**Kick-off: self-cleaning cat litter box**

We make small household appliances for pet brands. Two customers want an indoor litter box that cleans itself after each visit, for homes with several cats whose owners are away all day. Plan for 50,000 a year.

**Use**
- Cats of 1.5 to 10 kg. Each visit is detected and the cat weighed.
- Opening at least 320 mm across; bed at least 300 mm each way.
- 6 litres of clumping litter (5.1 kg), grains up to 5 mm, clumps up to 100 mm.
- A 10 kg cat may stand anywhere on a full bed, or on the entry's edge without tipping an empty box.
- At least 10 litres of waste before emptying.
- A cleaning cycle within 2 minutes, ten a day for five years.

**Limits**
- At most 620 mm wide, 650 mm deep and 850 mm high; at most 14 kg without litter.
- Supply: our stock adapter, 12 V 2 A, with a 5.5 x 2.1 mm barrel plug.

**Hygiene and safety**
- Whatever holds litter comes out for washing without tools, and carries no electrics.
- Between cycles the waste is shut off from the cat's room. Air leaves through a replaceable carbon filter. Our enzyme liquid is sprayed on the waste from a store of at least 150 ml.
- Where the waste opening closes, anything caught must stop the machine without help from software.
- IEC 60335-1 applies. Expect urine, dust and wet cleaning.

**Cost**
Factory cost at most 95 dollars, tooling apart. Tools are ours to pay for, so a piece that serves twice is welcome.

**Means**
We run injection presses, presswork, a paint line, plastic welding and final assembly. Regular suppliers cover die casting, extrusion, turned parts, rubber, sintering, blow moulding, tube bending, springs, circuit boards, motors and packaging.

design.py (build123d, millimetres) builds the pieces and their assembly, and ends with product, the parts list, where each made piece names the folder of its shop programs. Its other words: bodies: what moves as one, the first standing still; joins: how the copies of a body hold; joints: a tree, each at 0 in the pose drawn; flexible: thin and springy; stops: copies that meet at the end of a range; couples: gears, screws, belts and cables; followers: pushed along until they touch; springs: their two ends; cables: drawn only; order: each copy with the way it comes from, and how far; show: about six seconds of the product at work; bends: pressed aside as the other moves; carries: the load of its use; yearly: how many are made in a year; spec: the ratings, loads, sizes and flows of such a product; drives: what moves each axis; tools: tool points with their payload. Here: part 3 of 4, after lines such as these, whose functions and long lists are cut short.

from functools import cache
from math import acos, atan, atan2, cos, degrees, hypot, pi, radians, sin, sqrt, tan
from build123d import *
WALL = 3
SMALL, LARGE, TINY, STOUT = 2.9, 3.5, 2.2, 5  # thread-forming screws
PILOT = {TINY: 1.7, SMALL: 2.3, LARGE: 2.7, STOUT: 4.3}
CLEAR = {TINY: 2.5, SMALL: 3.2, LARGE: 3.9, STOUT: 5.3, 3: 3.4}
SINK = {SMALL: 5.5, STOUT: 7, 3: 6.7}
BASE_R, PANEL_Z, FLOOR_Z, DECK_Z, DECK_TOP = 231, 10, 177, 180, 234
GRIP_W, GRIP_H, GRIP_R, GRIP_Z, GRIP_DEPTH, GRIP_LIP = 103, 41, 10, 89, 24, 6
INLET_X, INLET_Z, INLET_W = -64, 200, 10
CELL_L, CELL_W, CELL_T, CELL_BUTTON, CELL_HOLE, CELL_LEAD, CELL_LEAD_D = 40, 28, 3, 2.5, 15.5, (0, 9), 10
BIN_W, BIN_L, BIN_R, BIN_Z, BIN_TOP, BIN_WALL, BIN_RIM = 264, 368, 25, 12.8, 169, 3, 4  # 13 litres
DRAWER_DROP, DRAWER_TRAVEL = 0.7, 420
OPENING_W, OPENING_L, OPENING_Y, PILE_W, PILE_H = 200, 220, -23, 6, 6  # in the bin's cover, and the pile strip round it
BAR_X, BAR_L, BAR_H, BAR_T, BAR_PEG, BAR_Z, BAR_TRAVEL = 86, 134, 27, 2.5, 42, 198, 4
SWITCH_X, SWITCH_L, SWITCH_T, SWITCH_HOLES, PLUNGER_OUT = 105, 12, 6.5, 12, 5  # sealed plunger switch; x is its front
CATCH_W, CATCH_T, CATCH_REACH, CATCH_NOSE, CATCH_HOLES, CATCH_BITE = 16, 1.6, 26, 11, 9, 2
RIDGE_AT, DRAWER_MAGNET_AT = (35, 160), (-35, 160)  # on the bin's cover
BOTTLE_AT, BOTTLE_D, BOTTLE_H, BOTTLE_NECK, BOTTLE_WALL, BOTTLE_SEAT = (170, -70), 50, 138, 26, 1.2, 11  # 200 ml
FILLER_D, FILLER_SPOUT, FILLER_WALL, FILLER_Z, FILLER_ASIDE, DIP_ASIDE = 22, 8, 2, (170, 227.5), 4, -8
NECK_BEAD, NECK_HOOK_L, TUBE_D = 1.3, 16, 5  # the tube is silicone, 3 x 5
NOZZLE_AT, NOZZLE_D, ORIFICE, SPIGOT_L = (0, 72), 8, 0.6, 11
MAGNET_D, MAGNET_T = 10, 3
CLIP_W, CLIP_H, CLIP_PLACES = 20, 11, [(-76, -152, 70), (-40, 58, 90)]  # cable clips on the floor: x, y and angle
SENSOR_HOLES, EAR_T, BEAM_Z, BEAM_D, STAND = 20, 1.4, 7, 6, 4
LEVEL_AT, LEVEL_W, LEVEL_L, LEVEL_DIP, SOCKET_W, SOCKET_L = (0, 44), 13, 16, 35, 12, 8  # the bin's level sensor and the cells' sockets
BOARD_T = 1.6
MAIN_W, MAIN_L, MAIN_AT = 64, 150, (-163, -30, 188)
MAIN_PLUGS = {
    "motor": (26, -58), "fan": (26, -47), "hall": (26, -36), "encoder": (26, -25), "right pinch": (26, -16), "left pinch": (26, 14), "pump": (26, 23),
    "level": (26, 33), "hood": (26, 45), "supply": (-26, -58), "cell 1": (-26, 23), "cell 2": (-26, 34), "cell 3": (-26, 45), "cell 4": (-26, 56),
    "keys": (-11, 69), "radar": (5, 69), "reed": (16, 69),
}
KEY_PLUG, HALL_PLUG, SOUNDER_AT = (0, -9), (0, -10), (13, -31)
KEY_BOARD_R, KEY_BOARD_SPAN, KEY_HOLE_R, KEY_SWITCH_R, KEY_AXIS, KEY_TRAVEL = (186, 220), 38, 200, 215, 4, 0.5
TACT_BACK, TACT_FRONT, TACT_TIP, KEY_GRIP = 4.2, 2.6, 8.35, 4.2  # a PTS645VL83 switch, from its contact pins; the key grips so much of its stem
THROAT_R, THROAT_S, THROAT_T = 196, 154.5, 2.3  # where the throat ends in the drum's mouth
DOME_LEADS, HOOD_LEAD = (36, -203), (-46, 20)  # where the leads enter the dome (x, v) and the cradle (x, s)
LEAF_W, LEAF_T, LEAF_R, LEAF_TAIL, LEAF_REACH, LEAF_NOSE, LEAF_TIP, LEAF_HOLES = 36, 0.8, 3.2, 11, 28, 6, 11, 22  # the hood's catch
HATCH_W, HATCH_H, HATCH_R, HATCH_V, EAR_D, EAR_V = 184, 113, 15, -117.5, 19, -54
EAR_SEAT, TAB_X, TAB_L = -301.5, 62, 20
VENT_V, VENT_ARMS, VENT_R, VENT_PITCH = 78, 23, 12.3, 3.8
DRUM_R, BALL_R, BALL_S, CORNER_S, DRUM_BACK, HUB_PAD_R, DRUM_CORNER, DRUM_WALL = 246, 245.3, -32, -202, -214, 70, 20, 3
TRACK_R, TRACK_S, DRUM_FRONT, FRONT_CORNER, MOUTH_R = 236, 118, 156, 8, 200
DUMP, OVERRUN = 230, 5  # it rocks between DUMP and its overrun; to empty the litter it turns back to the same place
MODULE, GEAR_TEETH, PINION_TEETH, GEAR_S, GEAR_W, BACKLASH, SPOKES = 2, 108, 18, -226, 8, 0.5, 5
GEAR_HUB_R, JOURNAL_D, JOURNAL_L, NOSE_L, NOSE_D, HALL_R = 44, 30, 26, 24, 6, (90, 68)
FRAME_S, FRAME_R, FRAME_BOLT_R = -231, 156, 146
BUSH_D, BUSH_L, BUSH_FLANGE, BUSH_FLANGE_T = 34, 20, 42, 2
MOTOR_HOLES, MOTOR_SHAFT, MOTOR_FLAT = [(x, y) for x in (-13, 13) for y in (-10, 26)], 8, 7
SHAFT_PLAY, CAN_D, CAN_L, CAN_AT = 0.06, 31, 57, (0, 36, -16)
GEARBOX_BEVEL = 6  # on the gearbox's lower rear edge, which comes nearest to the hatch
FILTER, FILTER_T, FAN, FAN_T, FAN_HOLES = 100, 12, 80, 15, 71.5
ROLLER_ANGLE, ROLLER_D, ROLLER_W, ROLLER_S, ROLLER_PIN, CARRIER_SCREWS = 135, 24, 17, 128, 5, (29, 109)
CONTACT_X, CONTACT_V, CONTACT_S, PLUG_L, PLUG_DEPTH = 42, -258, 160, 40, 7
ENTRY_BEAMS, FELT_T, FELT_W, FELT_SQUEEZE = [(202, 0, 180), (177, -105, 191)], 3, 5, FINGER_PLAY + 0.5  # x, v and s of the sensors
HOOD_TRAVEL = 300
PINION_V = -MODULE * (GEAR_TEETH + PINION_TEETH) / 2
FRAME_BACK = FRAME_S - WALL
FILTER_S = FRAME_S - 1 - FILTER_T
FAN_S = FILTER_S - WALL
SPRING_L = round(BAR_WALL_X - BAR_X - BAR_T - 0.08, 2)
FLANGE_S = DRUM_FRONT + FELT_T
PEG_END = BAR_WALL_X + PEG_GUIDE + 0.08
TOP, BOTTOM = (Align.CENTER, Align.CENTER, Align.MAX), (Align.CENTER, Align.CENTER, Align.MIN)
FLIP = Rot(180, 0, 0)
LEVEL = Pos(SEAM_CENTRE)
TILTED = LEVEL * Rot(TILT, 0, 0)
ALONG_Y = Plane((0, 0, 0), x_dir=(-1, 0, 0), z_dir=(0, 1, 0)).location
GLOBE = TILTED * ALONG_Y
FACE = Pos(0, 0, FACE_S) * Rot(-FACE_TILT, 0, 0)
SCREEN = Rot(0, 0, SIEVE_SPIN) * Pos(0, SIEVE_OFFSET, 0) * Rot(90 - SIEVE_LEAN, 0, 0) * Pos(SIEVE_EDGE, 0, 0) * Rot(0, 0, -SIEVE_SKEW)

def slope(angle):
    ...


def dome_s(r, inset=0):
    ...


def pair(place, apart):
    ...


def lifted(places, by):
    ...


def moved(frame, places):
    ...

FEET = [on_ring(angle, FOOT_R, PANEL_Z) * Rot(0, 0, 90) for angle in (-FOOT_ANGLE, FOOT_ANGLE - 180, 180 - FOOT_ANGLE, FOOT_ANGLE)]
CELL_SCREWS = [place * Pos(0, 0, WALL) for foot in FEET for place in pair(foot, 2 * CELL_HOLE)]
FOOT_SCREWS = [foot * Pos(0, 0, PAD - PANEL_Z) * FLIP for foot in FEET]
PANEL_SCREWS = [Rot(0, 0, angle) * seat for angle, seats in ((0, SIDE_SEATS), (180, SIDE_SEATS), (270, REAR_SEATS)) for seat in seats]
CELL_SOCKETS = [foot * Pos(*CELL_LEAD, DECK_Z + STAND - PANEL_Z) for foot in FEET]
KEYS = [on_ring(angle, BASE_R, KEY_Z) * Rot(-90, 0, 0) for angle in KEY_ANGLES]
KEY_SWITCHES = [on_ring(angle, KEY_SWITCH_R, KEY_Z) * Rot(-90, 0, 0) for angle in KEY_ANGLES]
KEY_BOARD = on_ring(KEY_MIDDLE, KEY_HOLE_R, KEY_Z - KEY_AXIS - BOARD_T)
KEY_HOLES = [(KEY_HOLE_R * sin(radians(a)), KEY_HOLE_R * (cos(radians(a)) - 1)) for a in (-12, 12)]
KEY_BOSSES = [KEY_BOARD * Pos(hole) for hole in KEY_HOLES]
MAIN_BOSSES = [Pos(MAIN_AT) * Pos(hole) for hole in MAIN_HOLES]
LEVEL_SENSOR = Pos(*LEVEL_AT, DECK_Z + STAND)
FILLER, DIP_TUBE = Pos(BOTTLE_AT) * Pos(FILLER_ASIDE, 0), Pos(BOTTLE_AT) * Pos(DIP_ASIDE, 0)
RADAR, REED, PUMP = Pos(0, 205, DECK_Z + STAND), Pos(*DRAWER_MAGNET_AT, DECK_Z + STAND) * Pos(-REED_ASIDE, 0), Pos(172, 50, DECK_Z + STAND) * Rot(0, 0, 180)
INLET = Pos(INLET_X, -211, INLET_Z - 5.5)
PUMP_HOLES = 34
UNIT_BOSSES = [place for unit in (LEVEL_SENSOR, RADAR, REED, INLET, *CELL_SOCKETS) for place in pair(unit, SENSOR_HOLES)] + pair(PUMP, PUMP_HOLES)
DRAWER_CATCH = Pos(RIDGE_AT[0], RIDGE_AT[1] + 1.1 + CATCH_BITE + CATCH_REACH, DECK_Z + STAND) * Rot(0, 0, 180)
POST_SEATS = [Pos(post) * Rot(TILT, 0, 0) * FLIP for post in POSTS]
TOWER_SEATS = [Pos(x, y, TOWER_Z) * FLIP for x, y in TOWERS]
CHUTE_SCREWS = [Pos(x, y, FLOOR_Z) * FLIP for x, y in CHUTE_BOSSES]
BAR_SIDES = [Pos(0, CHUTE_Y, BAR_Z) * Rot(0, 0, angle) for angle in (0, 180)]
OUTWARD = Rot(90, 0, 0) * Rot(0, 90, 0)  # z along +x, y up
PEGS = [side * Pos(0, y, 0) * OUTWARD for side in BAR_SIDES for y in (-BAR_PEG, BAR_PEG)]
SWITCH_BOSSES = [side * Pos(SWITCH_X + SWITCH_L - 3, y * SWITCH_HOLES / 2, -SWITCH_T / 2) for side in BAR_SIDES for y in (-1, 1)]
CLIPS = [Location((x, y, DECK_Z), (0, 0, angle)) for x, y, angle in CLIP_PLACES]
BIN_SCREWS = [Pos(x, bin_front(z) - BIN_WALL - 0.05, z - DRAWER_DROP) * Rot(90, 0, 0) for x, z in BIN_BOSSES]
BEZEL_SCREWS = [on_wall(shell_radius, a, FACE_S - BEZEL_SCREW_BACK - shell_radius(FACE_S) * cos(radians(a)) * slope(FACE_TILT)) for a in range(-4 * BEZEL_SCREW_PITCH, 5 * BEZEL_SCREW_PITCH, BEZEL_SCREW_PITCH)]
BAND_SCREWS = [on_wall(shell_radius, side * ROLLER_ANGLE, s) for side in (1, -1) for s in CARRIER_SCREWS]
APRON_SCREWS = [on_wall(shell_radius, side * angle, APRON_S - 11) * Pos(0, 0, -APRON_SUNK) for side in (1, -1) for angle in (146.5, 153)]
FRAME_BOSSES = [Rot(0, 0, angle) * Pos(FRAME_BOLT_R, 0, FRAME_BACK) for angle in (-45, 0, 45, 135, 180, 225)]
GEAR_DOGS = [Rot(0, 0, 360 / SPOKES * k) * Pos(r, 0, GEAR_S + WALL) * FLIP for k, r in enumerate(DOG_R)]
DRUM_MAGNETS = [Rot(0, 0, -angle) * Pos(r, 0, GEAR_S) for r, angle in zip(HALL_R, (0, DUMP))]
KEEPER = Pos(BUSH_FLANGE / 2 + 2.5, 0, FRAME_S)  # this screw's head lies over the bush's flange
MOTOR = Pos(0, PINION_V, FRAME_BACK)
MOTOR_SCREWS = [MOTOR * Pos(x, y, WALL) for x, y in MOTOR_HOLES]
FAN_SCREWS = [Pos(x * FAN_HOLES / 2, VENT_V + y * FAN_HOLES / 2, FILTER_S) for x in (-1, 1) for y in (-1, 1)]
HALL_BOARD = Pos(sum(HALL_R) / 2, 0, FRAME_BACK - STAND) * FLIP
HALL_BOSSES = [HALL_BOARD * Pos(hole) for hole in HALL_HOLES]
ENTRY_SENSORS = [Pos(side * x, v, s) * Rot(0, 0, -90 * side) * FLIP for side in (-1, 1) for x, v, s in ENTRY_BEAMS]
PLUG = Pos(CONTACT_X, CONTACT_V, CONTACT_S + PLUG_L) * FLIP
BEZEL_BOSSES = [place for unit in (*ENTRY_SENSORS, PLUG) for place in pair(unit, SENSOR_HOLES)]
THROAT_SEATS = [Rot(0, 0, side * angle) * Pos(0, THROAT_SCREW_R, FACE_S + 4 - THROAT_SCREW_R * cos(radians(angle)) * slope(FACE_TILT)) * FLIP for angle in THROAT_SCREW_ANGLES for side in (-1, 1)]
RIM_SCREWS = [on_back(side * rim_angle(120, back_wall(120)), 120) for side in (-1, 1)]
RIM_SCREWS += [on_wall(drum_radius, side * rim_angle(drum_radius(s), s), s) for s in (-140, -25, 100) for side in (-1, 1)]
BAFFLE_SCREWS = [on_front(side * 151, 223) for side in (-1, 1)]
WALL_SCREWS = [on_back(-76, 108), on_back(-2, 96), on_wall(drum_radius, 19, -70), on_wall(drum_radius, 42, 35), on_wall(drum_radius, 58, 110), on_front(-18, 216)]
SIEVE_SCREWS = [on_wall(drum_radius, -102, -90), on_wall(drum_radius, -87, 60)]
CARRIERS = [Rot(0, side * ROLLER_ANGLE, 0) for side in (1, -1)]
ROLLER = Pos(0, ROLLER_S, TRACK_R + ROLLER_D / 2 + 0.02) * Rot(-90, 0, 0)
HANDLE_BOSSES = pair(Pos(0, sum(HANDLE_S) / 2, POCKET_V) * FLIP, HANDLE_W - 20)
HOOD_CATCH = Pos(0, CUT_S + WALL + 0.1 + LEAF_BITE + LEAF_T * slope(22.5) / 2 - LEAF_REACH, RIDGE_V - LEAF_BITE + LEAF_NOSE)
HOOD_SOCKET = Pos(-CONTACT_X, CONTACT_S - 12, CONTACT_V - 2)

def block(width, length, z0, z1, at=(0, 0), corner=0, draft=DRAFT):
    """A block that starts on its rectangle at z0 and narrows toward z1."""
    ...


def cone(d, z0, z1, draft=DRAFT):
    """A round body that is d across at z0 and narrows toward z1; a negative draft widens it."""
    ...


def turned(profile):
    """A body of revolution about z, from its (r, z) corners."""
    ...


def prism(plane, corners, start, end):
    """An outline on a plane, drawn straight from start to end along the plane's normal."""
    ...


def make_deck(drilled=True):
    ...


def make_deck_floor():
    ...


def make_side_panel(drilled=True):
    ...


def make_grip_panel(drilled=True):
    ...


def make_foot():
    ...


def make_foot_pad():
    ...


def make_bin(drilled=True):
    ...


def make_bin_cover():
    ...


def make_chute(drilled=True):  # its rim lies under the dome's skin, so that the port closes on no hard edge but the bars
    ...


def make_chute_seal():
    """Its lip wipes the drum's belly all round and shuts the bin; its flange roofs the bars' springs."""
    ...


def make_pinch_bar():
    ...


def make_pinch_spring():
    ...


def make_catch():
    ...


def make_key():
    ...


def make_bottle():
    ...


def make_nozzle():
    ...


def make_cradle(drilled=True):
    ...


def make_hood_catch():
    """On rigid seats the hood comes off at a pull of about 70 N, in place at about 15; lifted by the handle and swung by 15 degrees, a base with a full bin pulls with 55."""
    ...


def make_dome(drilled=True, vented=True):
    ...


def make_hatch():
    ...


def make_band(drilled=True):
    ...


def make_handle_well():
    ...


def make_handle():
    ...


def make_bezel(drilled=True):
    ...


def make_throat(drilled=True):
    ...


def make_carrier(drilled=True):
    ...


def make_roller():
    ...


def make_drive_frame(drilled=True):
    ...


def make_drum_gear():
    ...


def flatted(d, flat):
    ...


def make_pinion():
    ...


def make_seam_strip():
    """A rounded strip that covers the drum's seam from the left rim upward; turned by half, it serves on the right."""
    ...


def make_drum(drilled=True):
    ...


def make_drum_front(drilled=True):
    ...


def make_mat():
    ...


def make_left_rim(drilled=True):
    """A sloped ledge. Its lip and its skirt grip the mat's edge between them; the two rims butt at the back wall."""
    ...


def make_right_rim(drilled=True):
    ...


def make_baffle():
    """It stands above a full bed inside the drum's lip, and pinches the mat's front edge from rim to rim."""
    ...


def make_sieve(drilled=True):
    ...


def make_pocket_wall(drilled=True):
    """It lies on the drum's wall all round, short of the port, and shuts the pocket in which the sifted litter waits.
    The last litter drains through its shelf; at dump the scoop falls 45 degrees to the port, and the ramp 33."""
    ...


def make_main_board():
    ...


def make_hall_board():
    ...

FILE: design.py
def make_key_board():
    with BuildPart() as plate:
        with BuildSketch():
            with Locations((0, -KEY_HOLE_R)):
                Circle(KEY_BOARD_R[1])
                Circle(KEY_BOARD_R[0], mode=Mode.SUBTRACT)
                Polygon((0, 0), (300 * slope(KEY_BOARD_SPAN / 2), 300), (-300 * slope(KEY_BOARD_SPAN / 2), 300), align=None, mode=Mode.INTERSECT)
            with Locations(*KEY_HOLES):
                Circle(CLEAR[SMALL] / 2, mode=Mode.SUBTRACT)
        extrude(amount=BOARD_T)
    return plate.part



def screw(d, length, head=0):
    """A pan-head screw with a cross recess; thread-forming sizes are pointed."""
    head, tip = head or 1.9 * d, [(0.1 * d, -length), (d / 2, 0.8 * d - length)] if d in PILOT else [(0.38 * d, -length), (d / 2, 0.12 * d - length)]
    with BuildPart() as part:
        add(turned([(0, -length), *tip, (d / 2, 0), (head / 2, 0), (head / 2, 0.45 * d), (0.62 * d, 0.82 * d), (0, 0.82 * d)]))
        with BuildSketch(Plane.XY.offset(0.82 * d)):
            Rectangle(0.9 * d, 0.2 * d)
            Rectangle(0.2 * d, 0.9 * d)
        extrude(amount=-0.45 * d, mode=Mode.SUBTRACT)
    return part.part


def flush_screw(d, length):
    """A countersunk screw; its length includes the head."""
    top, tip = SINK[d] / 2, (d / 2 - 0.45, 0.8) if d in PILOT else (1.2, 0.3)
    with BuildPart() as part:
        add(turned([(0, -length), (tip[0], -length), (d / 2, tip[1] - length), (d / 2, d / 2 - top), (top, 0), (0, 0)]))
        with BuildSketch():
            if d in PILOT:
                Rectangle(0.9 * d, 0.2 * d)
                Rectangle(0.2 * d, 0.9 * d)
            else:
                RegularPolygon(1, 6, major_radius=False)
        extrude(amount=-1.2, mode=Mode.SUBTRACT)
    return part.part


def with_ears(width, length, height, apart=SENSOR_HOLES):
    """A unit's case on a foot with two screw holes."""
    with BuildPart() as unit:
        with BuildSketch():
            SlotCenterToCenter(apart, 7)
            with Locations((-apart / 2, 0), (apart / 2, 0)):
                Circle(CLEAR[SMALL] / 2, mode=Mode.SUBTRACT)
        extrude(amount=EAR_T)
        Box(width, length, height, align=BOTTOM)
    return unit.part


def make_infrared():
    with BuildPart() as unit:
        add(with_ears(12, 10, 11))
        with Locations((0, 5, BEAM_Z)):
            Cylinder(2.5, 4, rotation=(90, 0, 0))
    return unit.part


def make_radar():
    with BuildPart() as unit:
        add(with_ears(12, 7, 8))
        with Locations((0, 5, 4)):
            Box(35, 3, 22, align=BOTTOM)
    return unit.part


def make_reed_switch():
    return with_ears(13, 7, 5)


def make_power_socket():
    with BuildPart() as unit:
        add(with_ears(9, 14, 11))
        with BuildSketch(Plane.XZ.offset(7)), Locations((0, 5.5)):  # for a 5.5 x 2.1 barrel plug
            Circle(3)
            Circle(1, mode=Mode.SUBTRACT)
        extrude(amount=-9, mode=Mode.SUBTRACT)
    return unit.part


def make_level_sensor():
    drop = DECK_Z + STAND - BIN_TOP - BIN_WALL - 2
    with BuildPart() as unit:
        add(with_ears(LEVEL_W, LEVEL_L, 6))
        add(prism(Plane.YZ, [(LEVEL_L / 2, 0), (-LEVEL_L / 2, 0), (-LEVEL_L / 2, 6 - drop), (6 * slope(LEVEL_DIP) - LEVEL_L / 2, -drop), (LEVEL_L / 2, -drop)], -LEVEL_W / 2, LEVEL_W / 2))  # its window looks down and back
    return unit.part


def make_cell_socket():
    drop = STAND + WALL
    with BuildPart() as unit:
        add(with_ears(SOCKET_W, SOCKET_L, 5))
        add(block(SOCKET_W, SOCKET_L, 0, -drop, draft=0))
        add(block(8, 4.7, -drop, 6 - drop, draft=0) + block(3, 6.4, -drop, 6 - drop, (0, 0.4), draft=0), mode=Mode.SUBTRACT)  # for a keyed 3-pole PH plug
    return unit.part


def make_hood_socket():
    mouth = Pos(0, 12, 2) * Rot(90, 0, 0)
    with BuildPart() as unit:
        add(with_ears(13, 16, 7))
        add(mouth * block(19, 10.4, 0, PLUG_DEPTH + 1, draft=0))
        add([mouth * block(17.6, 8.6, 0, 2.5, draft=45), mouth * block(12.6, 3.6, 0, PLUG_DEPTH, draft=0)], mode=Mode.SUBTRACT)  # its funnel takes the plug from 2.5 mm aside
    return unit.part


def make_hood_plug():
    with BuildPart() as unit:
        add(with_ears(13, 7, PLUG_L - 3))
        add(block(12, 3, 0, PLUG_L + PLUG_DEPTH - 1.5, draft=0))
        with GridLocations(3, 0, 4, 1):
            Cylinder(0.6, PLUG_L + PLUG_DEPTH, align=BOTTOM)
    return unit.part


def make_filler_plug():
    taper = degrees(atan((FILLER_D - FILLER_SPOUT) / 2 / (FILLER_Z[1] - FILLER_Z[0])))
    with BuildPart() as plug:
        add([cone(FILLER_D + 0.4, 0, -8, taper), cone(FILLER_D + 3, 0, 1.5, 0), block(10, 12, 0, 1.5, (0, FILLER_D / 2 + 5), 3, 0)])
        add(cone(FILLER_D - 5, 0, -8, taper), mode=Mode.SUBTRACT)
    return plug.part


def make_pump():
    with BuildPart() as unit:
        add(with_ears(24, 24, 24, PUMP_HOLES))
        with Locations((0, -12, 12)):
            Cylinder(10, 30, rotation=(90, 0, 0), align=BOTTOM)
        with Locations((-6, 12, 12), (6, 12, 12)):
            Cylinder(2, 9, rotation=(-90, 0, 0), align=BOTTOM)
    return unit.part


def make_load_cell():
    with BuildPart() as cell:
        with BuildSketch():
            RectangleRounded(CELL_L, CELL_W, 3)
            RectangleRounded(22, 22, 2, mode=Mode.SUBTRACT)
            with Locations((-CELL_HOLE, 0), (CELL_HOLE, 0)):
                Circle(1.5, mode=Mode.SUBTRACT)
        extrude(amount=-CELL_T)
        with BuildSketch(Plane.XY.offset(-CELL_T)), Locations((0, -3)):  # the beam
            Rectangle(12, 18)
        extrude(amount=CELL_T - 1)
        with Locations((0, 0, -CELL_T)):
            Cylinder(5, CELL_BUTTON, align=TOP)
        Cylinder(1.5, 10, align=TOP, mode=Mode.SUBTRACT)
    return cell.part


def make_pinch_switch():
    with BuildPart() as switch:
        Box(20, SWITCH_T, SWITCH_L, align=BOTTOM)
        with Locations(*pair(Pos(0, 0, SWITCH_L - 3), SWITCH_HOLES)):
            Cylinder(CLEAR[TINY] / 2, SWITCH_T, rotation=(90, 0, 0), mode=Mode.SUBTRACT)
        add(turned([(0, 0), (1.55, 0), (1.55, 2), (2.05, 2), (2.05, PLUNGER_OUT + 3), (0, PLUNGER_OUT + 3)]), mode=Mode.SUBTRACT)
    return switch.part


def make_pinch_plunger():
    return turned([(0, -PLUNGER_OUT), (1.5, -PLUNGER_OUT), (1.5, 2), (2, 2), (2, 3), (0, 3)])


def make_key_switch():
    with BuildPart() as switch:
        add(block(7.5, 2 * KEY_AXIS, -TACT_BACK, TACT_FRONT, draft=0))
        add(turned([(0, TACT_FRONT), (1.8, TACT_FRONT), (1.8, 1), (2.55, 1), (2.55, -KEY_TRAVEL), (0, -KEY_TRAVEL)]), mode=Mode.SUBTRACT)
    return switch.part


def make_key_plunger():
    return turned([(0, 0), (2.5, 0), (2.5, 1), (1.75, 1), (1.75, TACT_TIP), (0, TACT_TIP)])


def make_gearmotor():
    with BuildPart() as motor:
        with BuildSketch(), Locations((0, 10)):
            RectangleRounded(36, 52, 5)
        extrude(amount=-26)
        corner = motor.part.bounding_box().min
        split(bisect_by=Plane(corner + (0, GEARBOX_BEVEL, 0), z_dir=(0, 1, 1)))
        with Locations(CAN_AT):
            Cylinder(CAN_D / 2, CAN_L, rotation=(-90, 0, 0), align=BOTTOM)
        with Locations(*MOTOR_HOLES):
            Hole(1.5, 8)
        Hole(MOTOR_SHAFT / 2 + 0.02, 20)
    return motor.part


def make_motor_shaft():
    shoulder = GEAR_S - FRAME_BACK
    with BuildPart() as shaft:
        add(cone(MOTOR_SHAFT, -20, shoulder, 0))
        extrude(Pos(0, 0, shoulder) * flatted(MOTOR_SHAFT, MOTOR_FLAT), GEAR_W - 0.05)
        add(cone(3, shoulder, shoulder + GEAR_W, 0), mode=Mode.SUBTRACT)
    return shaft.part


def make_bush():
    bore_r, r = JOURNAL_D / 2 + 0.05, BUSH_D / 2 + 0.04
    flange = [(r, -BUSH_FLANGE_T), (BUSH_FLANGE / 2, -BUSH_FLANGE_T), (BUSH_FLANGE / 2, 0)]
    return turned([(bore_r, -BUSH_L), (r - 0.4, -BUSH_L), (r, 0.6 - BUSH_L), *flange, (bore_r + 0.8, 0), (bore_r, -0.8)])


def make_fan():
    with BuildPart() as fan:
        with BuildSketch():
            RectangleRounded(FAN, FAN, 4)
            Circle(FAN / 2 - 2, mode=Mode.SUBTRACT)
            with GridLocations(FAN_HOLES, FAN_HOLES, 2, 2):
                Circle(PILOT[STOUT] / 2, mode=Mode.SUBTRACT)
        extrude(amount=-FAN_T)
        with BuildSketch(Plane.XY.offset(-FAN_T)):
            Circle(15)
            with PolarLocations(26, 4):
                Rectangle(26, 3)
        extrude(amount=2)
        add(cone(24, -FAN_T, -3, 0))
    return fan.part


def make_fan_rotor():
    with BuildPart() as rotor:
        with Locations((0, 0, -6.5)), PolarLocations(24.5, 7):
            Box(23, 1, 15, rotation=(52, 0, 0))
        add(cone(29, -12, -1, 0))
        add(cone(24.2, -12, -3, 0), mode=Mode.SUBTRACT)
    return rotor.part


def make_filter():
    with BuildPart() as pad:
        with BuildSketch():
            Rectangle(FILTER, FILTER)
        extrude(amount=FILTER_T)
        with BuildSketch():
            with HexLocations(8, 7, 7):
                RegularPolygon(7.4, 6, major_radius=False)
            Rectangle(FILTER - 18, FILTER - 18, mode=Mode.INTERSECT)
        extrude(amount=FILTER_T, mode=Mode.SUBTRACT)
        add(block(24, 1, FILTER_T, FILTER_T + 4, (0, FILTER / 2 - 5), draft=0))  # pull tab
    return pad.part


def make_felt_ring():
    r = MOUTH_R + 2
    return turned([(r, 0), (r + FELT_W, 0), (r + FELT_W, -FELT_T - FELT_SQUEEZE), (r, -FELT_T - FELT_SQUEEZE)])


def make_bin_strip():
    with BuildPart() as strip:
        with BuildSketch():
            for grow, mode in ((2 + PILE_W, Mode.ADD), (2, Mode.SUBTRACT)):
                RectangleRounded(OPENING_W + 2 * grow, OPENING_L + 2 * grow, 12 + grow, mode=mode)
        extrude(amount=-PILE_H)
    return strip.part


def make_cable_clip():
    with BuildPart() as clip:
        add([block(CLIP_W + 4, 12, 0, 1, draft=0), block(CLIP_W + 4, 6, 0, CLIP_H + 2.5, draft=0)])
        add(block(CLIP_W, 6, 1, CLIP_H + 1, draft=0), mode=Mode.SUBTRACT)
    return clip.part


def make_magnet():
    return cone(MAGNET_D, 0, MAGNET_T, 0)


def make_roller_pin():
    r = ROLLER_PIN / 2
    shank, knurl = r - 0.02, r + 0.05
    return turned([(0, 0), (r - 0.5, 0), (shank, 0.5), (shank, 21.8), (knurl, 22.2), (knurl, 25.5), (r - 0.5, 26), (0, 26)])


if __name__ == "__main__":
    side_panel, grip_panel, foot, foot_pad, load_cell = make_side_panel(), make_grip_panel(), make_foot(), make_foot_pad(), make_load_cell()
    key, key_switch, key_plunger, cell_socket, magnet, infrared = make_key(), make_key_switch(), make_key_plunger(), make_cell_socket(), make_magnet(), make_infrared()
    pinch_bar, pinch_spring, pinch_switch, pinch_plunger = make_pinch_bar(), make_pinch_spring(), make_pinch_switch(), make_pinch_plunger()
    carrier, roller, roller_pin = make_carrier(), make_roller(), make_roller_pin()
    short, medium, long, tiny, flanged = screw(SMALL, 8), screw(SMALL, 9.5), screw(LARGE, 13), screw(TINY, 13), screw(SMALL, 8, 9)
    long_flush, stout_flush, flush_m3, m3, clip = flush_screw(SMALL, 9.5), flush_screw(STOUT, 10), flush_screw(3, 6), screw(3, 8, 5.6), make_cable_clip()
    dog_screw, seam_strip = screw(LARGE, 9.5), make_seam_strip()
    assembly = Compound(children=[
        Location() * make_deck(),  # Deck-1
        Location() * make_deck_floor(),  # Deck floor-1
        *[place * long for place in lifted(TOWER_SEATS, WALL)],  # Deck screw
        *[Rot(0, 0, angle) * side_panel for angle in (0, 180)],  # Side panel
        Pos(0, 0, -DRAWER_DROP) * Rot(0, 0, 90) * grip_panel,  # Grip panel-1
        Rot(0, 0, -90) * grip_panel,  # Grip panel-2
        *[place * long for place in PANEL_SCREWS],  # Panel screw
        *[place * load_cell for place in FEET],  # Load cell
        *[place * cell_socket for place in CELL_SOCKETS],  # Cell socket
        *[place * flush_m3 for place in CELL_SCREWS],  # Cell screw
        *[place * foot for place in FEET],  # Foot
        *[place * flush_m3 for place in FOOT_SCREWS],  # Foot screw
        *[place * foot_pad for place in lifted(FEET, -PANEL_Z)],  # Foot pad
        Location() * make_bin(),  # Bin-1
        *[place * long for place in BIN_SCREWS],  # Bin screw
        Pos(0, 0, BIN_TOP) * make_bin_cover(),  # Bin cover-1
        Pos(*DRAWER_MAGNET_AT, BIN_TOP + BIN_WALL) * magnet,  # Magnet-1
        Pos(0, OPENING_Y, FLOOR_Z) * make_bin_strip(),  # Bin strip-1
        Location() * make_chute(),  # Chute-1
        Location() * make_chute_seal(),  # Chute seal-1
        *[place * long_flush for place in CHUTE_SCREWS],  # Chute screw
        *[side * Pos(BAR_X, 0, 0) * OUTWARD * pinch_bar for side in BAR_SIDES],  # Pinch bar
        *[place * pinch_spring for place in lifted(PEGS, BAR_X + BAR_T)],  # Pinch spring
        *[place * flanged for place in lifted(PEGS, PEG_END)],  # Peg screw
        *[side * Pos(SWITCH_X, 0, 0) * OUTWARD * pinch_switch for side in BAR_SIDES],  # Pinch switch
        *[side * Pos(SWITCH_X, 0, 0) * OUTWARD * pinch_plunger for side in BAR_SIDES],  # Pinch plunger
        *[place * tiny for place in lifted(SWITCH_BOSSES, SWITCH_T)],  # Switch screw
        *[GLOBE * place * infrared for place in ENTRY_SENSORS[:2]],  # Infrared emitter
        *[GLOBE * place * infrared for place in ENTRY_SENSORS[2:]],  # Infrared receiver
        LEVEL_SENSOR * make_level_sensor(),  # Level sensor-1
        RADAR * make_radar(),  # Radar-1
        REED * make_reed_switch(),  # Reed switch-1
        INLET * make_power_socket(),  # Power socket-1
        PUMP * make_pump(),  # Pump-1
        *[place * short for place in lifted(UNIT_BOSSES, EAR_T)],  # Unit screw
        Pos(*BOTTLE_AT, FLOOR_Z) * make_bottle(),  # Bottle-1
        FILLER * Pos(0, 0, FILLER_Z[1]) * make_filler_plug(),  # Filler plug-1
        Pos(*NOZZLE_AT, DECK_Z) * make_nozzle(),  # Nozzle-1
        DRAWER_CATCH * make_catch(),  # Catch-1
        TILTED * HOOD_CATCH * make_hood_catch(),  # Hood catch-1
        *[place * short for place in lifted(pair(DRAWER_CATCH, CATCH_HOLES), CATCH_T) + lifted(pair(TILTED * HOOD_CATCH, LEAF_HOLES), LEAF_T)],  # Catch screw
        *[place * clip for place in CLIPS],  # Cable clip
        Pos(MAIN_AT) * make_main_board(),  # Main board-1
        KEY_BOARD * make_key_board(),  # Key board-1
        *[place * medium for place in lifted(MAIN_BOSSES + KEY_BOSSES, BOARD_T)],  # Board screw
        *[place * key_switch for place in KEY_SWITCHES],  # Key switch
        *[place * key_plunger for place in KEY_SWITCHES],  # Key plunger
        *[place * key for place in KEYS],  # Key
        TILTED * make_cradle(),  # Cradle-1
        *[place * long for place in lifted(POST_SEATS, WALL)],  # Post screw
        TILTED * HOOD_SOCKET * make_hood_socket(),  # Hood socket-1
        *[TILTED * place * short for place in lifted(pair(HOOD_SOCKET, SENSOR_HOLES), EAR_T)],  # Socket screw
        GLOBE * make_dome(),  # Dome-1
        *[GLOBE * place * long_flush for place in APRON_SCREWS],  # Dome screw
        GLOBE * make_hatch(),  # Hatch-1
        GLOBE * Pos(0, EAR_V, EAR_SEAT) * FLIP * medium,  # Hatch screw-1
        GLOBE * make_drive_frame(),  # Drive frame-1
        *[GLOBE * place * long for place in lifted(FRAME_BOSSES, WALL)],  # Frame screw
        GLOBE * Pos(0, 0, FRAME_S) * make_bush(),  # Bush-1
        GLOBE * KEEPER * flanged,  # Keeper screw-1
        GLOBE * MOTOR * make_gearmotor(),  # Gearmotor-1
        GLOBE * MOTOR * make_motor_shaft(),  # Motor shaft-1
        *[GLOBE * place * m3 for place in MOTOR_SCREWS],  # Motor screw
        GLOBE * Pos(0, PINION_V, GEAR_S) * make_pinion(),  # Pinion-1
        GLOBE * Pos(0, PINION_V, GEAR_S + GEAR_W) * screw(3, 6, 11),  # Pinion screw-1
        GLOBE * Pos(0, VENT_V, FAN_S) * make_fan(),  # Fan-1
        GLOBE * Pos(0, VENT_V, FAN_S) * make_fan_rotor(),  # Fan rotor-1
        *[GLOBE * place * stout_flush for place in FAN_SCREWS],  # Fan screw
        GLOBE * Pos(0, VENT_V, FILTER_S) * make_filter(),  # Filter-1
        GLOBE * HALL_BOARD * make_hall_board(),  # Hall board-1
        *[GLOBE * place * short for place in lifted(HALL_BOSSES, BOARD_T)],  # Hall screw
        GLOBE * make_band(),  # Band-1
        TILTED * make_handle_well(),  # Handle well-1
        TILTED * make_handle(),  # Handle-1
        *[TILTED * place * long for place in lifted(HANDLE_BOSSES, 2.5)],  # Handle screw
        GLOBE * make_bezel(),  # Bezel-1
        *[GLOBE * place * long_flush for place in BEZEL_SCREWS],  # Bezel screw
        GLOBE * make_throat(),  # Throat-1
        *[GLOBE * place * medium for place in lifted(THROAT_SEATS, THROAT_T)],  # Throat screw
        GLOBE * Pos(0, 0, FLANGE_S) * make_felt_ring(),  # Felt ring-1
        GLOBE * PLUG * make_hood_plug(),  # Hood plug-1
        *[GLOBE * place * medium for place in lifted(BEZEL_BOSSES, EAR_T)],  # Sensor screw
        *[TILTED * place * carrier for place in CARRIERS],  # Carrier
        *[GLOBE * place * long_flush for place in BAND_SCREWS],  # Carrier screw
        *[TILTED * place * ROLLER * roller for place in CARRIERS],  # Roller
        *[TILTED * place * ROLLER * Pos(0, 0, -13) * roller_pin for place in CARRIERS],  # Roller pin
        GLOBE * make_drum(),  # Drum-1
        GLOBE * make_drum_front(),  # Drum front-1
        *[GLOBE * Rot(0, 0, angle) * seam_strip for angle in (0, 180)],  # Seam strip
        GLOBE * make_drum_gear(),  # Drum gear-1
        *[GLOBE * place * dog_screw for place in lifted(GEAR_DOGS, WALL)],  # Gear screw

        *[GLOBE * place * magnet for place in DRUM_MAGNETS],  # Magnet
        LEVEL * make_mat(),  # Mat-1
        LEVEL * make_left_rim(),  # Left rim-1
        LEVEL * make_right_rim(),  # Right rim-1
        *[GLOBE * place * long_flush for place in RIM_SCREWS],  # Rim screw
        GLOBE * make_baffle(),  # Baffle-1
        *[GLOBE * place * long_flush for place in BAFFLE_SCREWS],  # Baffle screw
        GLOBE * SCREEN * make_pocket_wall(),  # Pocket wall-1
        *[GLOBE * place * long_flush for place in WALL_SCREWS],  # Wall screw
        GLOBE * SCREEN * make_sieve(),  # Sieve-1
        *[GLOBE * place * long_flush for place in SIEVE_SCREWS],  # Sieve screw
    ])

WHITE, GREY, CHAMPAGNE, BLACK = "#f4f4f2 plastic", "#d2d2d0 plastic", "#cdb39c paint", "black plastic"
MADE = {
    "Deck": ("ABS", CHAMPAGNE), "Deck floor": ("ABS", "#8c8c8c plastic"), "Side panel": ("ABS", WHITE), "Grip panel": ("ABS", WHITE),
    "Foot": ("ABS", WHITE), "Foot pad": ("rubber EPDM", "light grey rubber"), "Bin": ("PP", GREY), "Bin cover": ("ABS", GREY),
    "Chute": ("PP", GREY), "Chute seal": ("silicone", "#9c9c9e rubber"), "Pinch bar": ("ABS", "#8c8c8c plastic"), "Pinch spring": ("stainless steel 304", "stainless steel"),
    "Bottle": ("HDPE", WHITE), "Nozzle": ("ABS", WHITE), "Catch": ("acetal (POM)", WHITE), "Hood catch": ("stainless spring steel 301", "stainless steel"), "Key": ("PC", CHAMPAGNE),
    "Main board": ("FR4", "green"), "Key board": ("FR4", "green"), "Hall board": ("FR4", "green"),
    "Cradle": ("ABS", WHITE), "Dome": ("ABS", WHITE), "Hatch": ("ABS", WHITE), "Drive frame": ("ABS", "#4a4a4c plastic"), "Pinion": ("sintered stainless steel", "stainless steel"),
    "Band": ("ABS", WHITE), "Handle well": ("ABS", WHITE), "Handle": ("ABS", CHAMPAGNE), "Bezel": ("ABS", WHITE), "Throat": ("ABS", "#e6e6e4 plastic"),
    "Carrier": ("ABS", GREY), "Roller": ("acetal (POM)", WHITE),
    "Drum": ("PP", "#e6e6e4 plastic"), "Drum front": ("PP", "#e6e6e4 plastic"), "Seam strip": ("PP", WHITE), "Drum gear": ("PA6-GF30", "#e8e2cc plastic"), "Mat": ("silicone", "#9c9c9e rubber"),
    "Left rim": ("PP", "#bcbcbc plastic"), "Right rim": ("PP", "#bcbcbc plastic"), "Baffle": ("PP", "#bcbcbc plastic"),
    "Pocket wall": ("PP", "#6e6e70 plastic"), "Sieve": ("PP", "#9a9a9c plastic"),
}


def unit(name, finish, material, grams, **more):
    return {"bought": name, "finish": finish, "material": material, "grams": grams, **more}


def thread(male, d, pitch, start, end):
    return {"male": male, "d": d, "pitch": pitch, "from": start, "to": end}


def forming(head, length, start, d=SMALL, grams=0.5):
    return unit(f"{head} thread-forming screw {d}x{length}, stainless", "stainless steel", "stainless steel 304", grams, threads=[thread(True, d, -1.3, [0, 0, start], [0, 0, -length])])


# The motor gives 22 mN m at 3,000 rpm, the worm passes 38 % and the spur pair 95 %: 12 N m at the drum, and 15 at the driver's limit.
# A full bed asks 6 N m while it slides and 10.6 if it sticks; felt, fingers and bearings add 2.8.
GEARMOTOR = "DC motor 12 V 10 W with Hall encoder and self-locking worm gear 250:1, 12 rpm, 2.1 N m"
FAN_UNIT, TACT_SWITCH = "fan with brushless motor, 80x80x15, 12 V 1.5 W", "tact switch PTS645VL83, side-actuated, 50 mA"
MICRO_SWITCH = "sealed plunger switch 20x12x6.5, IP67, normally closed, opens after 1 mm of its 5 mm stroke, 1 A"
SCREWS = [
    ({"bought": "TAPPING 3.5x13"}, ["Deck", "Panel", "Post", "Frame", "Handle"]),
    ({"bought": "TAPPING 3.5x9.5"}, ["Gear"]),
    (forming("pan-head", 13, 0, LARGE, 1), ["Bin"]),
    ({"bought": "TAPPING 2.9x9.5"}, ["Board", "Hatch", "Sensor", "Throat"]),
    (forming("pan-head", 8, 0), ["Unit", "Catch", "Socket", "Hall"]),
    ({"bought": "TAPPING 2.2x13"}, ["Switch"]),
    ({"bought": "ISO10642 M3x6 with nylon locking patch"}, ["Cell", "Foot"]),
    ({"bought": "ISO7045 M3x8 with nylon locking patch"}, ["Motor"]),
    (forming("countersunk", 9.5, -1.3), ["Dome", "Bezel", "Chute", "Carrier", "Baffle", "Wall", "Sieve", "Rim"]),
    (forming("countersunk", 10, -1, STOUT, 1.4), ["Fan"]),
    (forming("washer-head", 8, 0), ["Peg", "Keeper"]),
    (unit("washer-head screw M3x6 with locking patch, stainless", "stainless steel", "stainless steel 304", 1, threads=[thread(True, 3, 0.5, [0, 0, 0], [0, 0, -6])]), ["Pinion"]),
]
BOUGHT = {
    "Gearmotor": unit(GEARMOTOR, "zinc steel", "steel", 330, threads=[thread(False, 3, 0.5, [x, y, 0], [x, y, -8]) for x, y in MOTOR_HOLES]),
    "Motor shaft": unit(GEARMOTOR, "steel", "steel", 12, threads=[thread(False, 3, 0.5, [0, 0, GEAR_S - FRAME_BACK + GEAR_W - 0.05], [0, 0, GEAR_S - FRAME_BACK])]),
    "Fan": unit(FAN_UNIT, BLACK, "PBT-GF30", 40), "Fan rotor": unit(FAN_UNIT, BLACK, "PBT-GF30", 15),
    "Filter": unit("honeycomb carbon filter 100x100x12 in a card frame with foam edge and pull tab", "#2c2c2e plastic", "card", 45),
    "Bush": unit("flanged plain bearing 30x34x20, flange 42x2, acetal", "#d8cf9a plastic", "acetal (POM)", 8),
    "Load cell": unit("half-bridge load cell 50 kg, 40x28", "zinc steel", "steel", 20, threads=[thread(False, 3, 0.5, [x, 0, 0], [x, 0, -CELL_T]) for x in (-CELL_HOLE, CELL_HOLE)] + [thread(False, 3, 0.5, [0, 0, -CELL_T - CELL_BUTTON], [0, 0, -1])]),
    "Pinch switch": unit(MICRO_SWITCH, BLACK, "PBT-GF30", 2), "Pinch plunger": unit(MICRO_SWITCH, "red plastic", "acetal (POM)", 0.1),
    "Key switch": unit(TACT_SWITCH, BLACK, "PBT-GF30", 0.6), "Key plunger": unit(TACT_SWITCH, BLACK, "acetal (POM)", 0.1),
    "Infrared emitter": unit("infrared beam sensor, emitter 940 nm, 5 V 20 mA", BLACK, "ABS", 3),
    "Infrared receiver": unit("infrared beam sensor, receiver with open collector, 5 V 5 mA", BLACK, "ABS", 3),
    "Level sensor": unit("infrared distance sensor 20 to 300 mm, sealed, with switching output, 5 V 15 mA", BLACK, "ABS", 4),
    "Cell socket": unit("3-pole PH socket with lead, flange mount, 2 A", WHITE, "PA6", 1.5),
    "Radar": unit("presence radar sensor 24 GHz, 5 V 80 mA", "#1c3c78 plastic", "FR4", 5),
    "Reed switch": unit("reed switch sensor, flange mount, 0.5 A", BLACK, "ABS", 2),
    "Power socket": unit("DC socket 5.5x2.1, flange mount, 12 V 3 A", GREY, "PBT-GF30", 3),
    "Hood socket": unit("4-pole contact socket, floating 2.5 mm, 1 A", BLACK, "PBT-GF30", 3), "Hood plug": unit("4-pole spring-pin plug, 3 mm stroke, 1 A", BLACK, "PBT-GF30", 5),
    "Pump": unit("diaphragm pump 12 V 2 W with check valve", "#c8c8c8 plastic", "PP", 55),
    "Felt ring": unit("self-adhesive felt pile strip 4.5x5", "grey felt", "felt", 6), "Bin strip": unit("self-adhesive felt pile strip 6x6 with a centre fin", "grey felt", "felt", 7),
    "Filler plug": unit("tapered silicone plug 22 with pull tab", "#cdb39c rubber", "silicone", 2),
    "Cable clip": unit("self-adhesive cable clip 20x11", WHITE, "PA6", 1.5),
    "Magnet": {"bought": "MAGNET 10x3"}, "Roller pin": unit("knurled pin 5x26, stainless", "stainless steel", "stainless steel 304", 4),
}


def xyz(at):
    return [round(v, 4) for v in (at.position if isinstance(at, Location) else Vector(at))]


def shift(frame, *by):
    return xyz((frame * Pos(by)).position - frame.position)


def up(place, sign=1):
    return shift(place, 0, 0, sign)


def copies(name, count, first=1):
    return [f"{name}-{k}" for k in range(first, first + count)]


def joint(name, kind, on, place, **more):
    return {"name": name, "type": kind, "on": on, "moves": name, "at": xyz(place), "axis": up(place), **more}


def put(names, way, travel, **more):
    return {"put": [names] if isinstance(names, str) else names, "from": way, "travel": travel, **more}


def group(name, *steps):
    return {"group": name, "steps": [{"put": [steps[0]]}, *steps[1:]]}


def screwed(use, places, first=1, travel=16):
    return [put(f"{use} screw-{first + k}", up(place), travel) for k, place in enumerate(places)]


def lead(d, *points, on="frame", finish="black rubber"):
    """A cable through its points."""
    points = [Vector(xyz(point)) for point in points]
    ways = [(after - before).normalized() for before, after in zip(points[:1] + points[:-1], points[1:] + points[-1:])]
    return {"d": d, "finish": finish, "through": [[on, xyz(point), xyz(way)] for point, way in zip(points, ways)]}


def rise(place, angle):
    """A lead's start: up from a plug, and over in a quarter circle toward an angle from +x."""
    return [Pos(place.position) * Rot(0, 0, angle) * Pos(step) for step in ((0, 0, 1), (0, 0, 6), (3.2, 0, 13.8), (11, 0, 17))]


def plug(name, angle):
    return rise(Pos(MAIN_AT) * Pos(*MAIN_PLUGS[name], BOARD_T), angle)


def through_clip(k, lane, height):
    return [CLIPS[k] * Pos(lane, y, height) for y in (12, -10)]


def up_the_dome(lane):
    """A lead's way round the chute, through the dome's slot and up its inside, behind the drive frame."""
    x = DOME_LEADS[0] + lane
    wall = [GLOBE * Pos(x, -sqrt(r ** 2 - x ** 2), dome_s(r, inset)) for r, inset in ((196, 8), (184, 9), (172, 10.5), (156, 6.5), (138, 8), (115, 14))]
    slot = [GLOBE * Pos(x, DOME_LEADS[1] + v, dome_s(hypot(x, DOME_LEADS[1]), 1.5) + s) for v, s in ((-14, -1), (0, 0))]
    return [(-134 - lane / 2, -108 - lane / 2, 199), (-120, -116 - lane, 191), (-104 - lane / 2, -138 - lane, 187), *through_clip(0, -lane, 6), (-x - 10, -162 - lane, 194), *slot, *wall]


def through_the_well(lane):
    """A lead's way in front of the chute, from the board's side of the deck to the other."""
    return [(-133, 44 + lane, 196), (-120, 43 + lane, 186), (-60, 57 + lane, 184), (60, 57 + lane, 184)]


def into_socket(k, angle):
    return rise(CELL_SOCKETS[k] * Pos(0, 0, 4), angle)[::-1]


def down_the_panel(foot):
    return [foot * Pos(*CELL_LEAD, z - PANEL_Z) for z in (FLOOR_Z + 6, 100, PANEL_Z + 4, PANEL_Z - 1)]


def round_the_bezel(side, angles, r):
    return [GLOBE * FACE * Rot(0, 0, side * angle) * Pos(0, -r, 6) for angle in angles]


UP, DOWN, FRONT, AXIS, REAR = [0, 0, 1], [0, 0, -1], [0, 1, 0], up(GLOBE), up(GLOBE, -1)
ROLLERS = [TILTED * place * ROLLER for place in CARRIERS]
BARS = [side * Pos(BAR_X, 0, 0) * OUTWARD for side in BAR_SIDES]
SIDES, KEY_NAMES = list(enumerate(("left", "right"), 1)), list(enumerate(("power", "clean", "empty", "spray", "network"), 1))
BEAM_UNITS = copies("Infrared emitter", len(ENTRY_BEAMS)) + copies("Infrared receiver", len(ENTRY_BEAMS))
RATIO = GEAR_TEETH / PINION_TEETH

product = {
    "name": "Self-cleaning cat litter box",
    "yearly": 50000,
    "pieces": {
        **{name: {"folder": name.lower().replace(" ", "_"), "material": material, "finish": finish, **({"flexible": True} if name in ("Catch", "Hood catch") else {})} for name, (material, finish) in MADE.items()},
        **BOUGHT,
        **{f"{use} screw": kind for kind, uses in SCREWS for use in uses},
    },
    "bodies": {
        "frame": ["Deck-1"],
        "hood": ["Band-1", "Bezel-1", "Throat-1", "Handle-1", "Handle well-1", "Felt ring-1", "Hood plug-1", *BEAM_UNITS, *copies("Carrier", 2), *copies("Roller pin", 2),
                 *copies("Handle screw", 2), *copies("Bezel screw", len(BEZEL_SCREWS)), *copies("Sensor screw", len(BEZEL_BOSSES)), *copies("Throat screw", len(THROAT_SEATS)), *copies("Carrier screw", len(BAND_SCREWS))],
        "drum": ["Drum-1", "Drum front-1", *copies("Seam strip", 2), "Drum gear-1", "Mat-1", "Left rim-1", "Right rim-1", "Baffle-1", "Pocket wall-1", "Sieve-1", *copies("Magnet", 2, 2), *copies("Gear screw", SPOKES),
                 *copies("Rim screw", len(RIM_SCREWS)), *copies("Baffle screw", len(BAFFLE_SCREWS)), *copies("Wall screw", len(WALL_SCREWS)), *copies("Sieve screw", len(SIEVE_SCREWS))],
        "pinion": ["Pinion-1", "Motor shaft-1", "Pinion screw-1"],
        "fan": ["Fan rotor-1"],
        "drawer": ["Bin-1", "Grip panel-1", "Bin cover-1", "Magnet-1", *copies("Bin screw", len(BIN_SCREWS))],
        **{f"{side} roller": [f"Roller-{k}"] for k, side in SIDES},
        **{f"{side} bar": [f"Pinch bar-{k}", *copies("Peg screw", 2, 2 * k - 1)] for k, side in SIDES},
        **{f"{side} plunger": [f"Pinch plunger-{k}"] for k, side in SIDES},
        **{f"{name} key": [f"Key-{k}", f"Key plunger-{k}"] for k, name in KEY_NAMES},
    },
    "joins": [
        *[["Deck floor-1", panel, "snap"] for panel in ("Side panel-1", "Side panel-2", "Grip panel-2")],
        *[[name, "Drum front-1", "weld"] for name in ("Drum-1", *copies("Seam strip", 2))],  # by ultrasound
        ["Chute seal-1", "Chute-1", "press"], ["Bin strip-1", "Deck floor-1", "glue"], ["Filler plug-1", "Deck-1", "press"],
        ["Sieve-1", "Pocket wall-1", "snap"], ["Hatch-1", "Dome-1", "snap"], ["Handle well-1", "Band-1", "weld"], ["Bin cover-1", "Bin-1", "rests"], ["Felt ring-1", "Throat-1", "glue"],
        ["Mat-1", "Left rim-1", "press"], ["Mat-1", "Right rim-1", "press"],
        ["Bottle-1", "Deck floor-1", "snap"], *[[name, "Deck floor-1", "glue"] for name in copies("Cable clip", len(CLIPS))], ["Nozzle-1", "Deck floor-1", "glue"], ["Bush-1", "Drive frame-1", "press"], ["Filter-1", "Drive frame-1", "press"],
        ["Magnet-1", "Bin cover-1", "glue"], ["Magnet-2", "Drum gear-1", "glue"], ["Magnet-3", "Drum gear-1", "glue"],
        *[[f"Roller pin-{k}", f"Carrier-{k}", "press"] for k, _ in SIDES],  # by its knurl
        *[[f"Foot pad-{k}", f"Foot-{k}", "glue"] for k in range(1, len(FEET) + 1)],
        *[[f"Key-{k}", f"Key plunger-{k}", "press"] for k, _ in KEY_NAMES],
        *[[f"Key switch-{k}", "Key board-1", "solder"] for k, _ in KEY_NAMES],
    ],
    "joints": [
        joint("hood", "slide", "frame", GLOBE, range=[0, HOOD_TRAVEL], comes_out=True, holds_by=["Hood catch-1", "Band-1"]),
        joint("drum", "hinge", "hood", GLOBE, range=[DUMP - 360 - OVERRUN, DUMP + OVERRUN]),
        joint("pinion", "hinge", "frame", GLOBE * MOTOR),
        joint("fan", "hinge", "frame", GLOBE * Pos(0, VENT_V, FAN_S)),
        joint("drawer", "slide", "frame", Pos(0, 0, GRIP_Z) * ALONG_Y, range=[0, DRAWER_TRAVEL], comes_out=True, holds_by=["Catch-1", "Bin cover-1"]),
        *[joint(f"{side} roller", "hinge", "hood", ROLLERS[k - 1]) for k, side in SIDES],
        *[joint(f"{side} {part}", "slide", "frame", BARS[k - 1], range=[0, BAR_TRAVEL]) for k, side in SIDES for part in ("bar", "plunger")],
        *[joint(f"{name} key", "slide", "frame", KEYS[k - 1] * FLIP, range=[0, KEY_TRAVEL]) for k, name in KEY_NAMES],
    ],
    "stops": [
        {"joint": "hood", "at": 0, "between": ["Band-1", "Dome-1"]},
        {"joint": "drawer", "at": 0, "between": ["Bin-1", "Grip panel-2"]},
        *[{"joint": f"{side} bar", "at": 0, "between": [f"Peg screw-{2 * k}", "Chute-1"]} for k, side in SIDES],
        *[{"joint": f"{side} bar", "at": BAR_TRAVEL, "between": [f"Pinch bar-{k}", "Chute-1"]} for k, side in SIDES],
    ],
    "couples": [
        {"follows": "pinion", "drive": "drum", "ratio": -RATIO, "between": ["Pinion-1", "Drum gear-1"]},  # the pinion drives, and only while the hood is home
        *[{"follows": f"{side} roller", "drive": "drum", "between": [f"Roller-{k}", "Drum front-1"], "friction": True} for k, side in SIDES],
    ],
    "followers": [{"joint": f"{side} plunger", "between": [f"Pinch plunger-{k}", f"Pinch bar-{k}"], "toward": -1} for k, side in SIDES],
    "bends": [["Catch-1", "Bin cover-1"], ["Hood catch-1", "Band-1"]],
    "springs": [{"copy": f"Pinch spring-{k + 1}", "from": [f"{SIDES[k // 2][1]} bar", xyz(peg * Pos(0, 0, BAR_X + BAR_T))], "to": ["frame", xyz(peg * Pos(0, 0, BAR_X + BAR_T + SPRING_L))]} for k, peg in enumerate(PEGS)],
    "drives": [
        {"joint": "drum", "by": ["Gearmotor-1", "Motor shaft-1"], "rated": 12, "peak": 15, "speed": 12, "brake": True},  # the worm locks itself
        {"joint": "fan", "by": ["Fan-1", "Fan rotor-1"], "rated": 0.003, "peak": 0.005, "speed": 14400},
    ],
    "tools": [{"on": "Mat-1", "at": xyz(GLOBE * Pos(0, 45 - DRUM_R, -30)), "payload_kg": 5.1}],  # 6 litres of litter; with a cat inside the drum stands still
    "carries": [{"on": ["Mat-1"], "newtons": 150}],  # a cat of 10 kg on a full bed
    # Rails: 12 V 2 A from the adapter, through the socket, a 2 A fuse and a diode; 5 V 1 A from a step-down converter; 3.3 V 0.5 A from a regulator.
    # Drum motor: 12 V, 0.83 A at its rating, limited to 1.03 A by its bridge driver, which halves the speed from 80 to 160 degrees, while the litter runs through the sieve; lead "motor". Its worm is the brake.
    # The controller reads that current at a shunt and counts the motor's encoder (3.3 V; lead "encoder"): at a rise over the stroke's usual current, or a missing pulse, it turns back.
    # Pinch switches: normally closed; each lies in the driver's input for the way that closes on it, and cuts it without the controller; leads "left pinch" and "right pinch".
    # Fan (12 V 0.13 A) and pump (12 V 0.17 A): a low-side switch each; leads "fan" and "pump".
    # Hall board (3.3 V): home and dump, two inputs; lead "hall". After a loss of power it seeks home forward, through the sieve. Key board (3.3 V): five inputs and the lamps; lead "keys".
    # Load cells: four half bridges make one bridge on the 24-bit converter; leads "cell 1" to "cell 4" end in sockets on the deck floor, into which the cells are plugged from below.
    # The radar looks through the deck, whose champagne paint is a mica pearl without metal.
    # Level sensor and radar (5 V), and the drawer's reed switch: one input each; leads "level", "radar" and "reed". The sensor reports a heap 30 mm under the bin's rim.
    # Two entry beams (5 V), either of which pulls the same line low, and hood home: two inputs, through the hood's plug and socket; lead "hood".
    "cables": [
        lead(3, *plug("supply", -55), (-168, -112, 200), (-128, -156, 187), (-88, -184, 187), (INLET_X - 6, -195, 196), INLET * Pos(0, 7, 5.5)),
        lead(3, *plug("motor", -95), *up_the_dome(-6), GLOBE * Pos(30, -70, -268), GLOBE * Pos(26, -24, -270), GLOBE * Pos(8, -20, -263), GLOBE * MOTOR * Pos(CAN_AT) * Pos(3, CAN_L, -9)),
        lead(2, *plug("encoder", -125), (-146, -92, 208), *up_the_dome(-2), GLOBE * Pos(35, -70, -268), GLOBE * Pos(31, -20, -268), GLOBE * Pos(10, -16, -256), GLOBE * MOTOR * Pos(CAN_AT) * Pos(3, CAN_L, 0)),
        lead(3, *plug("fan", -115), *up_the_dome(2), GLOBE * Pos(48, -60, -270), GLOBE * Pos(56, 20, -264), GLOBE * Pos(52, 46, -257), GLOBE * Pos(FAN / 2, VENT_V - 24, FAN_S - 8)),
        lead(2.5, *plug("hall", -120), (-142, -92, 208), *up_the_dome(6), GLOBE * Pos(66, -50, -268), GLOBE * Pos(76, -6, -264), *[GLOBE * HALL_BOARD * Pos(*HALL_PLUG, z) for z in (10, BOARD_T + 1)]),
        lead(2, *plug("right pinch", 135), (-153, -44, 207), (-148, -53, 203), (-130, -53, 198), BAR_SIDES[1] * Pos(SWITCH_X + SWITCH_L, 0, 0)),
        lead(2, *plug("left pinch", 105), (-140, 24, 207), *through_the_well(0), (106, 38, 190), (120, 10, 195), (121, -38, 198), BAR_SIDES[0] * Pos(SWITCH_X + SWITCH_L, 2, 0)),
        lead(3, *plug("pump", 115), (-143, 26, 207), *through_the_well(2), (120, 43, 184), (137, 52, 188), (146, 78, 194), PUMP * Pos(10, -37, 12)),
        lead(2, *plug("level", 110), *through_the_well(-2)[:3], (-26, 54, 190), (-8, 47, 196), LEVEL_SENSOR * Pos(0, 0, 6)),
        lead(2.5, *plug("hood", 95), *through_the_well(-4)[:2], (-70, 41, 187), (-50, 46, 194), *[TILTED * Pos(HOOD_LEAD[0], HOOD_LEAD[1] + s, v) for s, v in ((-4, -270), (1, -260))], *[TILTED * Pos(HOOD_LEAD[0], s, -254 - s / 20) for s in (36, 50, 90, 110)], TILTED * HOOD_SOCKET * Pos(0, -8, 3.5)),
        lead(2, *plug("cell 1", 45), (-152, 30, 209), *through_the_well(4), (120, 47, 184), (134, 58, 184), (146, 98, 200), *into_socket(0, -95)),
        lead(2, *plug("cell 2", 40), (-154, 33, 209), *through_the_well(6), (120, 50, 184), (138, 36, 183), (144, 0, 183), (146, -70, 192), *into_socket(1, 100)),
        lead(2, *plug("cell 3", -75), (-172, -70, 207), *into_socket(2, 105)),
        lead(2, *plug("cell 4", 70), (-175, 52, 200), (-170, 72, 191), (-173, 106, 187), CELL_SOCKETS[3] * Pos(0, SOCKET_L / 2, 2.5)),
        *[lead(2, *down_the_panel(foot)) for foot in FEET],
        lead(3, *plug("keys", 70), (-158, 80, 214), (-155, 101, 216), *[KEY_BOARD * Pos(*KEY_PLUG, z) for z in (9, BOARD_T + 1)]),
        lead(2, *plug("radar", 70), (-135, 90, 190), (-95, 140, 184), (-45, 182, 184), (-10, 192, 187), RADAR * Pos(0, -3.5, 4)),
        lead(2, *plug("reed", 75), (-130, 88, 188), (-90, 134, 183), (-46, 148, 185), REED * Pos(0, -3.5, 2.5)),
        *[lead(2, GLOBE * ENTRY_SENSORS[k] * Pos(0, -5, 5), GLOBE * ENTRY_SENSORS[k] * Pos(0, -14, 3), *round_the_bezel(side, angles, r), *past, GLOBE * PLUG * Pos(6 * side, -3.5, 8), on="hood")
          for k, side, angles, r, past in ((0, -1, (78, 60, 40, 20), 240, [GLOBE * Pos(0, -244, 208)]), (1, -1, (46, 20), 234, [GLOBE * Pos(0, -240, 208)]), (2, 1, (78, 60, 40, 20), 240, []), (3, 1, (46, 20), 234, []))],
        lead(TUBE_D, PUMP * Pos(-6, 21, 12), (177, 10, 197), (164, -32, 198), *[DIP_TUBE * Pos(0, y, z) for y, z in ((10, 194), (0, DECK_Z), (0, 120), (0, FLOOR_Z - BOTTLE_H + 8))], finish="clear"),
        lead(TUBE_D, PUMP * Pos(6, 21, 12), (166, 20, 196), (161, 7, 196), (150, 2, 195), (139, 7, 194), (134, 19, 193), (129, 32, 191), (118, 39, 190), (70, 66, 195), (30, 72, 204), (15, 72, 205), (4, 72, 201), (*NOZZLE_AT, DECK_Z + SPIGOT_L), finish="clear"),
    ],
    "order": [
        {"put": ["Deck-1"]},
        group("drive", "Drive frame-1",
              put("Bush-1", AXIS, 30), put("Keeper screw-1", AXIS, 20), put(["Gearmotor-1", "Motor shaft-1"], REAR, 40), *screwed("Motor", moved(GLOBE, MOTOR_SCREWS)), put("Pinion-1", AXIS, 20), put("Pinion screw-1", AXIS, 20),
              put(["Fan-1", "Fan rotor-1"], REAR, 20), *screwed("Fan", moved(GLOBE, FAN_SCREWS), travel=30), put("Filter-1", AXIS, 30),
              put("Hall board-1", REAR, 30), *screwed("Hall", moved(GLOBE, HALL_BOSSES), travel=30)),
        group("housing", "Dome-1",
              put("@drive", AXIS, 280), *screwed("Frame", moved(GLOBE, FRAME_BOSSES), travel=260),
              put("Hatch-1", REAR, 100), put("Hatch screw-1", REAR, 30),
              put("Cradle-1", AXIS, 80), *screwed("Dome", moved(GLOBE, APRON_SCREWS)),
              put(["Hood catch-1", "Hood socket-1"], up(TILTED), 30), *screwed("Catch", pair(TILTED, 0), 3), *screwed("Socket", pair(TILTED, 0))),
        put("@housing", up(TILTED), 80), *screwed("Post", POST_SEATS, travel=70),
        *[group(f"{side} bar", f"Pinch bar-{k}", put(copies("Pinch spring", 2, 2 * k - 1), up(BARS[k - 1]), 20)) for k, side in SIDES],
        group("chute", "Chute-1",
              *[{"put": [f"@{side} bar"], "path": [shift(BARS[k - 1], 0, 0, -20), [0, 0, 60]]} for k, side in SIDES], *screwed("Peg", PEGS, travel=30),
              *[put([f"Pinch switch-{k}", f"Pinch plunger-{k}"], UP, 40) for k, _ in SIDES], *screwed("Switch", SWITCH_BOSSES, travel=40)),
        group("key board", "Key board-1", *[put([f"Key switch-{k}", f"Key plunger-{k}"], UP, 10) for k, _ in KEY_NAMES]),
        group("floor", "Deck floor-1",
              put("@chute", UP, 60), *screwed("Chute", CHUTE_SCREWS),
              put(["Level sensor-1", "Radar-1", "Reed switch-1", "Power socket-1", "Pump-1", "Nozzle-1", "Catch-1", "Main board-1", *copies("Cell socket", len(FEET)), *copies("Cable clip", len(CLIPS))], UP, 60),
              *screwed("Unit", UNIT_BOSSES, travel=60), *screwed("Catch", pair(Pos(), 0), travel=60), put("@key board", UP, 40), *screwed("Board", MAIN_BOSSES + KEY_BOSSES, travel=60), put("Bin strip-1", DOWN, 30)),
        put("@floor", DOWN, 70), *screwed("Deck", TOWER_SEATS, travel=70), put("Bottle-1", DOWN, 40),
        {"put": ["Chute seal-1"], "path": [[0, 0, 120], shift(GLOBE, 0, 0, 400)]}, {"put": ["Filler plug-1"], "path": [[0, 0, 16], [120, 0, 0]]},
        *[put(f"Key-{k}", up(KEYS[k - 1]), 20) for k, _ in KEY_NAMES],
        *[group(f"{side} panel", f"Side panel-{k}",
                put(copies("Load cell", 2, 2 * k - 1), DOWN, 10), *screwed("Cell", CELL_SCREWS[:4], 4 * k - 3),
                put(copies("Foot", 2, 2 * k - 1), DOWN, 10), *screwed("Foot", FOOT_SCREWS[:2], 2 * k - 1), put(copies("Foot pad", 2, 2 * k - 1), DOWN, 10)) for k, side in SIDES],
        *[put(f"@{side} panel", DOWN, 140) for _, side in SIDES], put("Grip panel-2", DOWN, 180), *screwed("Panel", PANEL_SCREWS, travel=170),
        group("gear", "Drum gear-1", put(copies("Magnet", 2, 2), REAR, 30)),
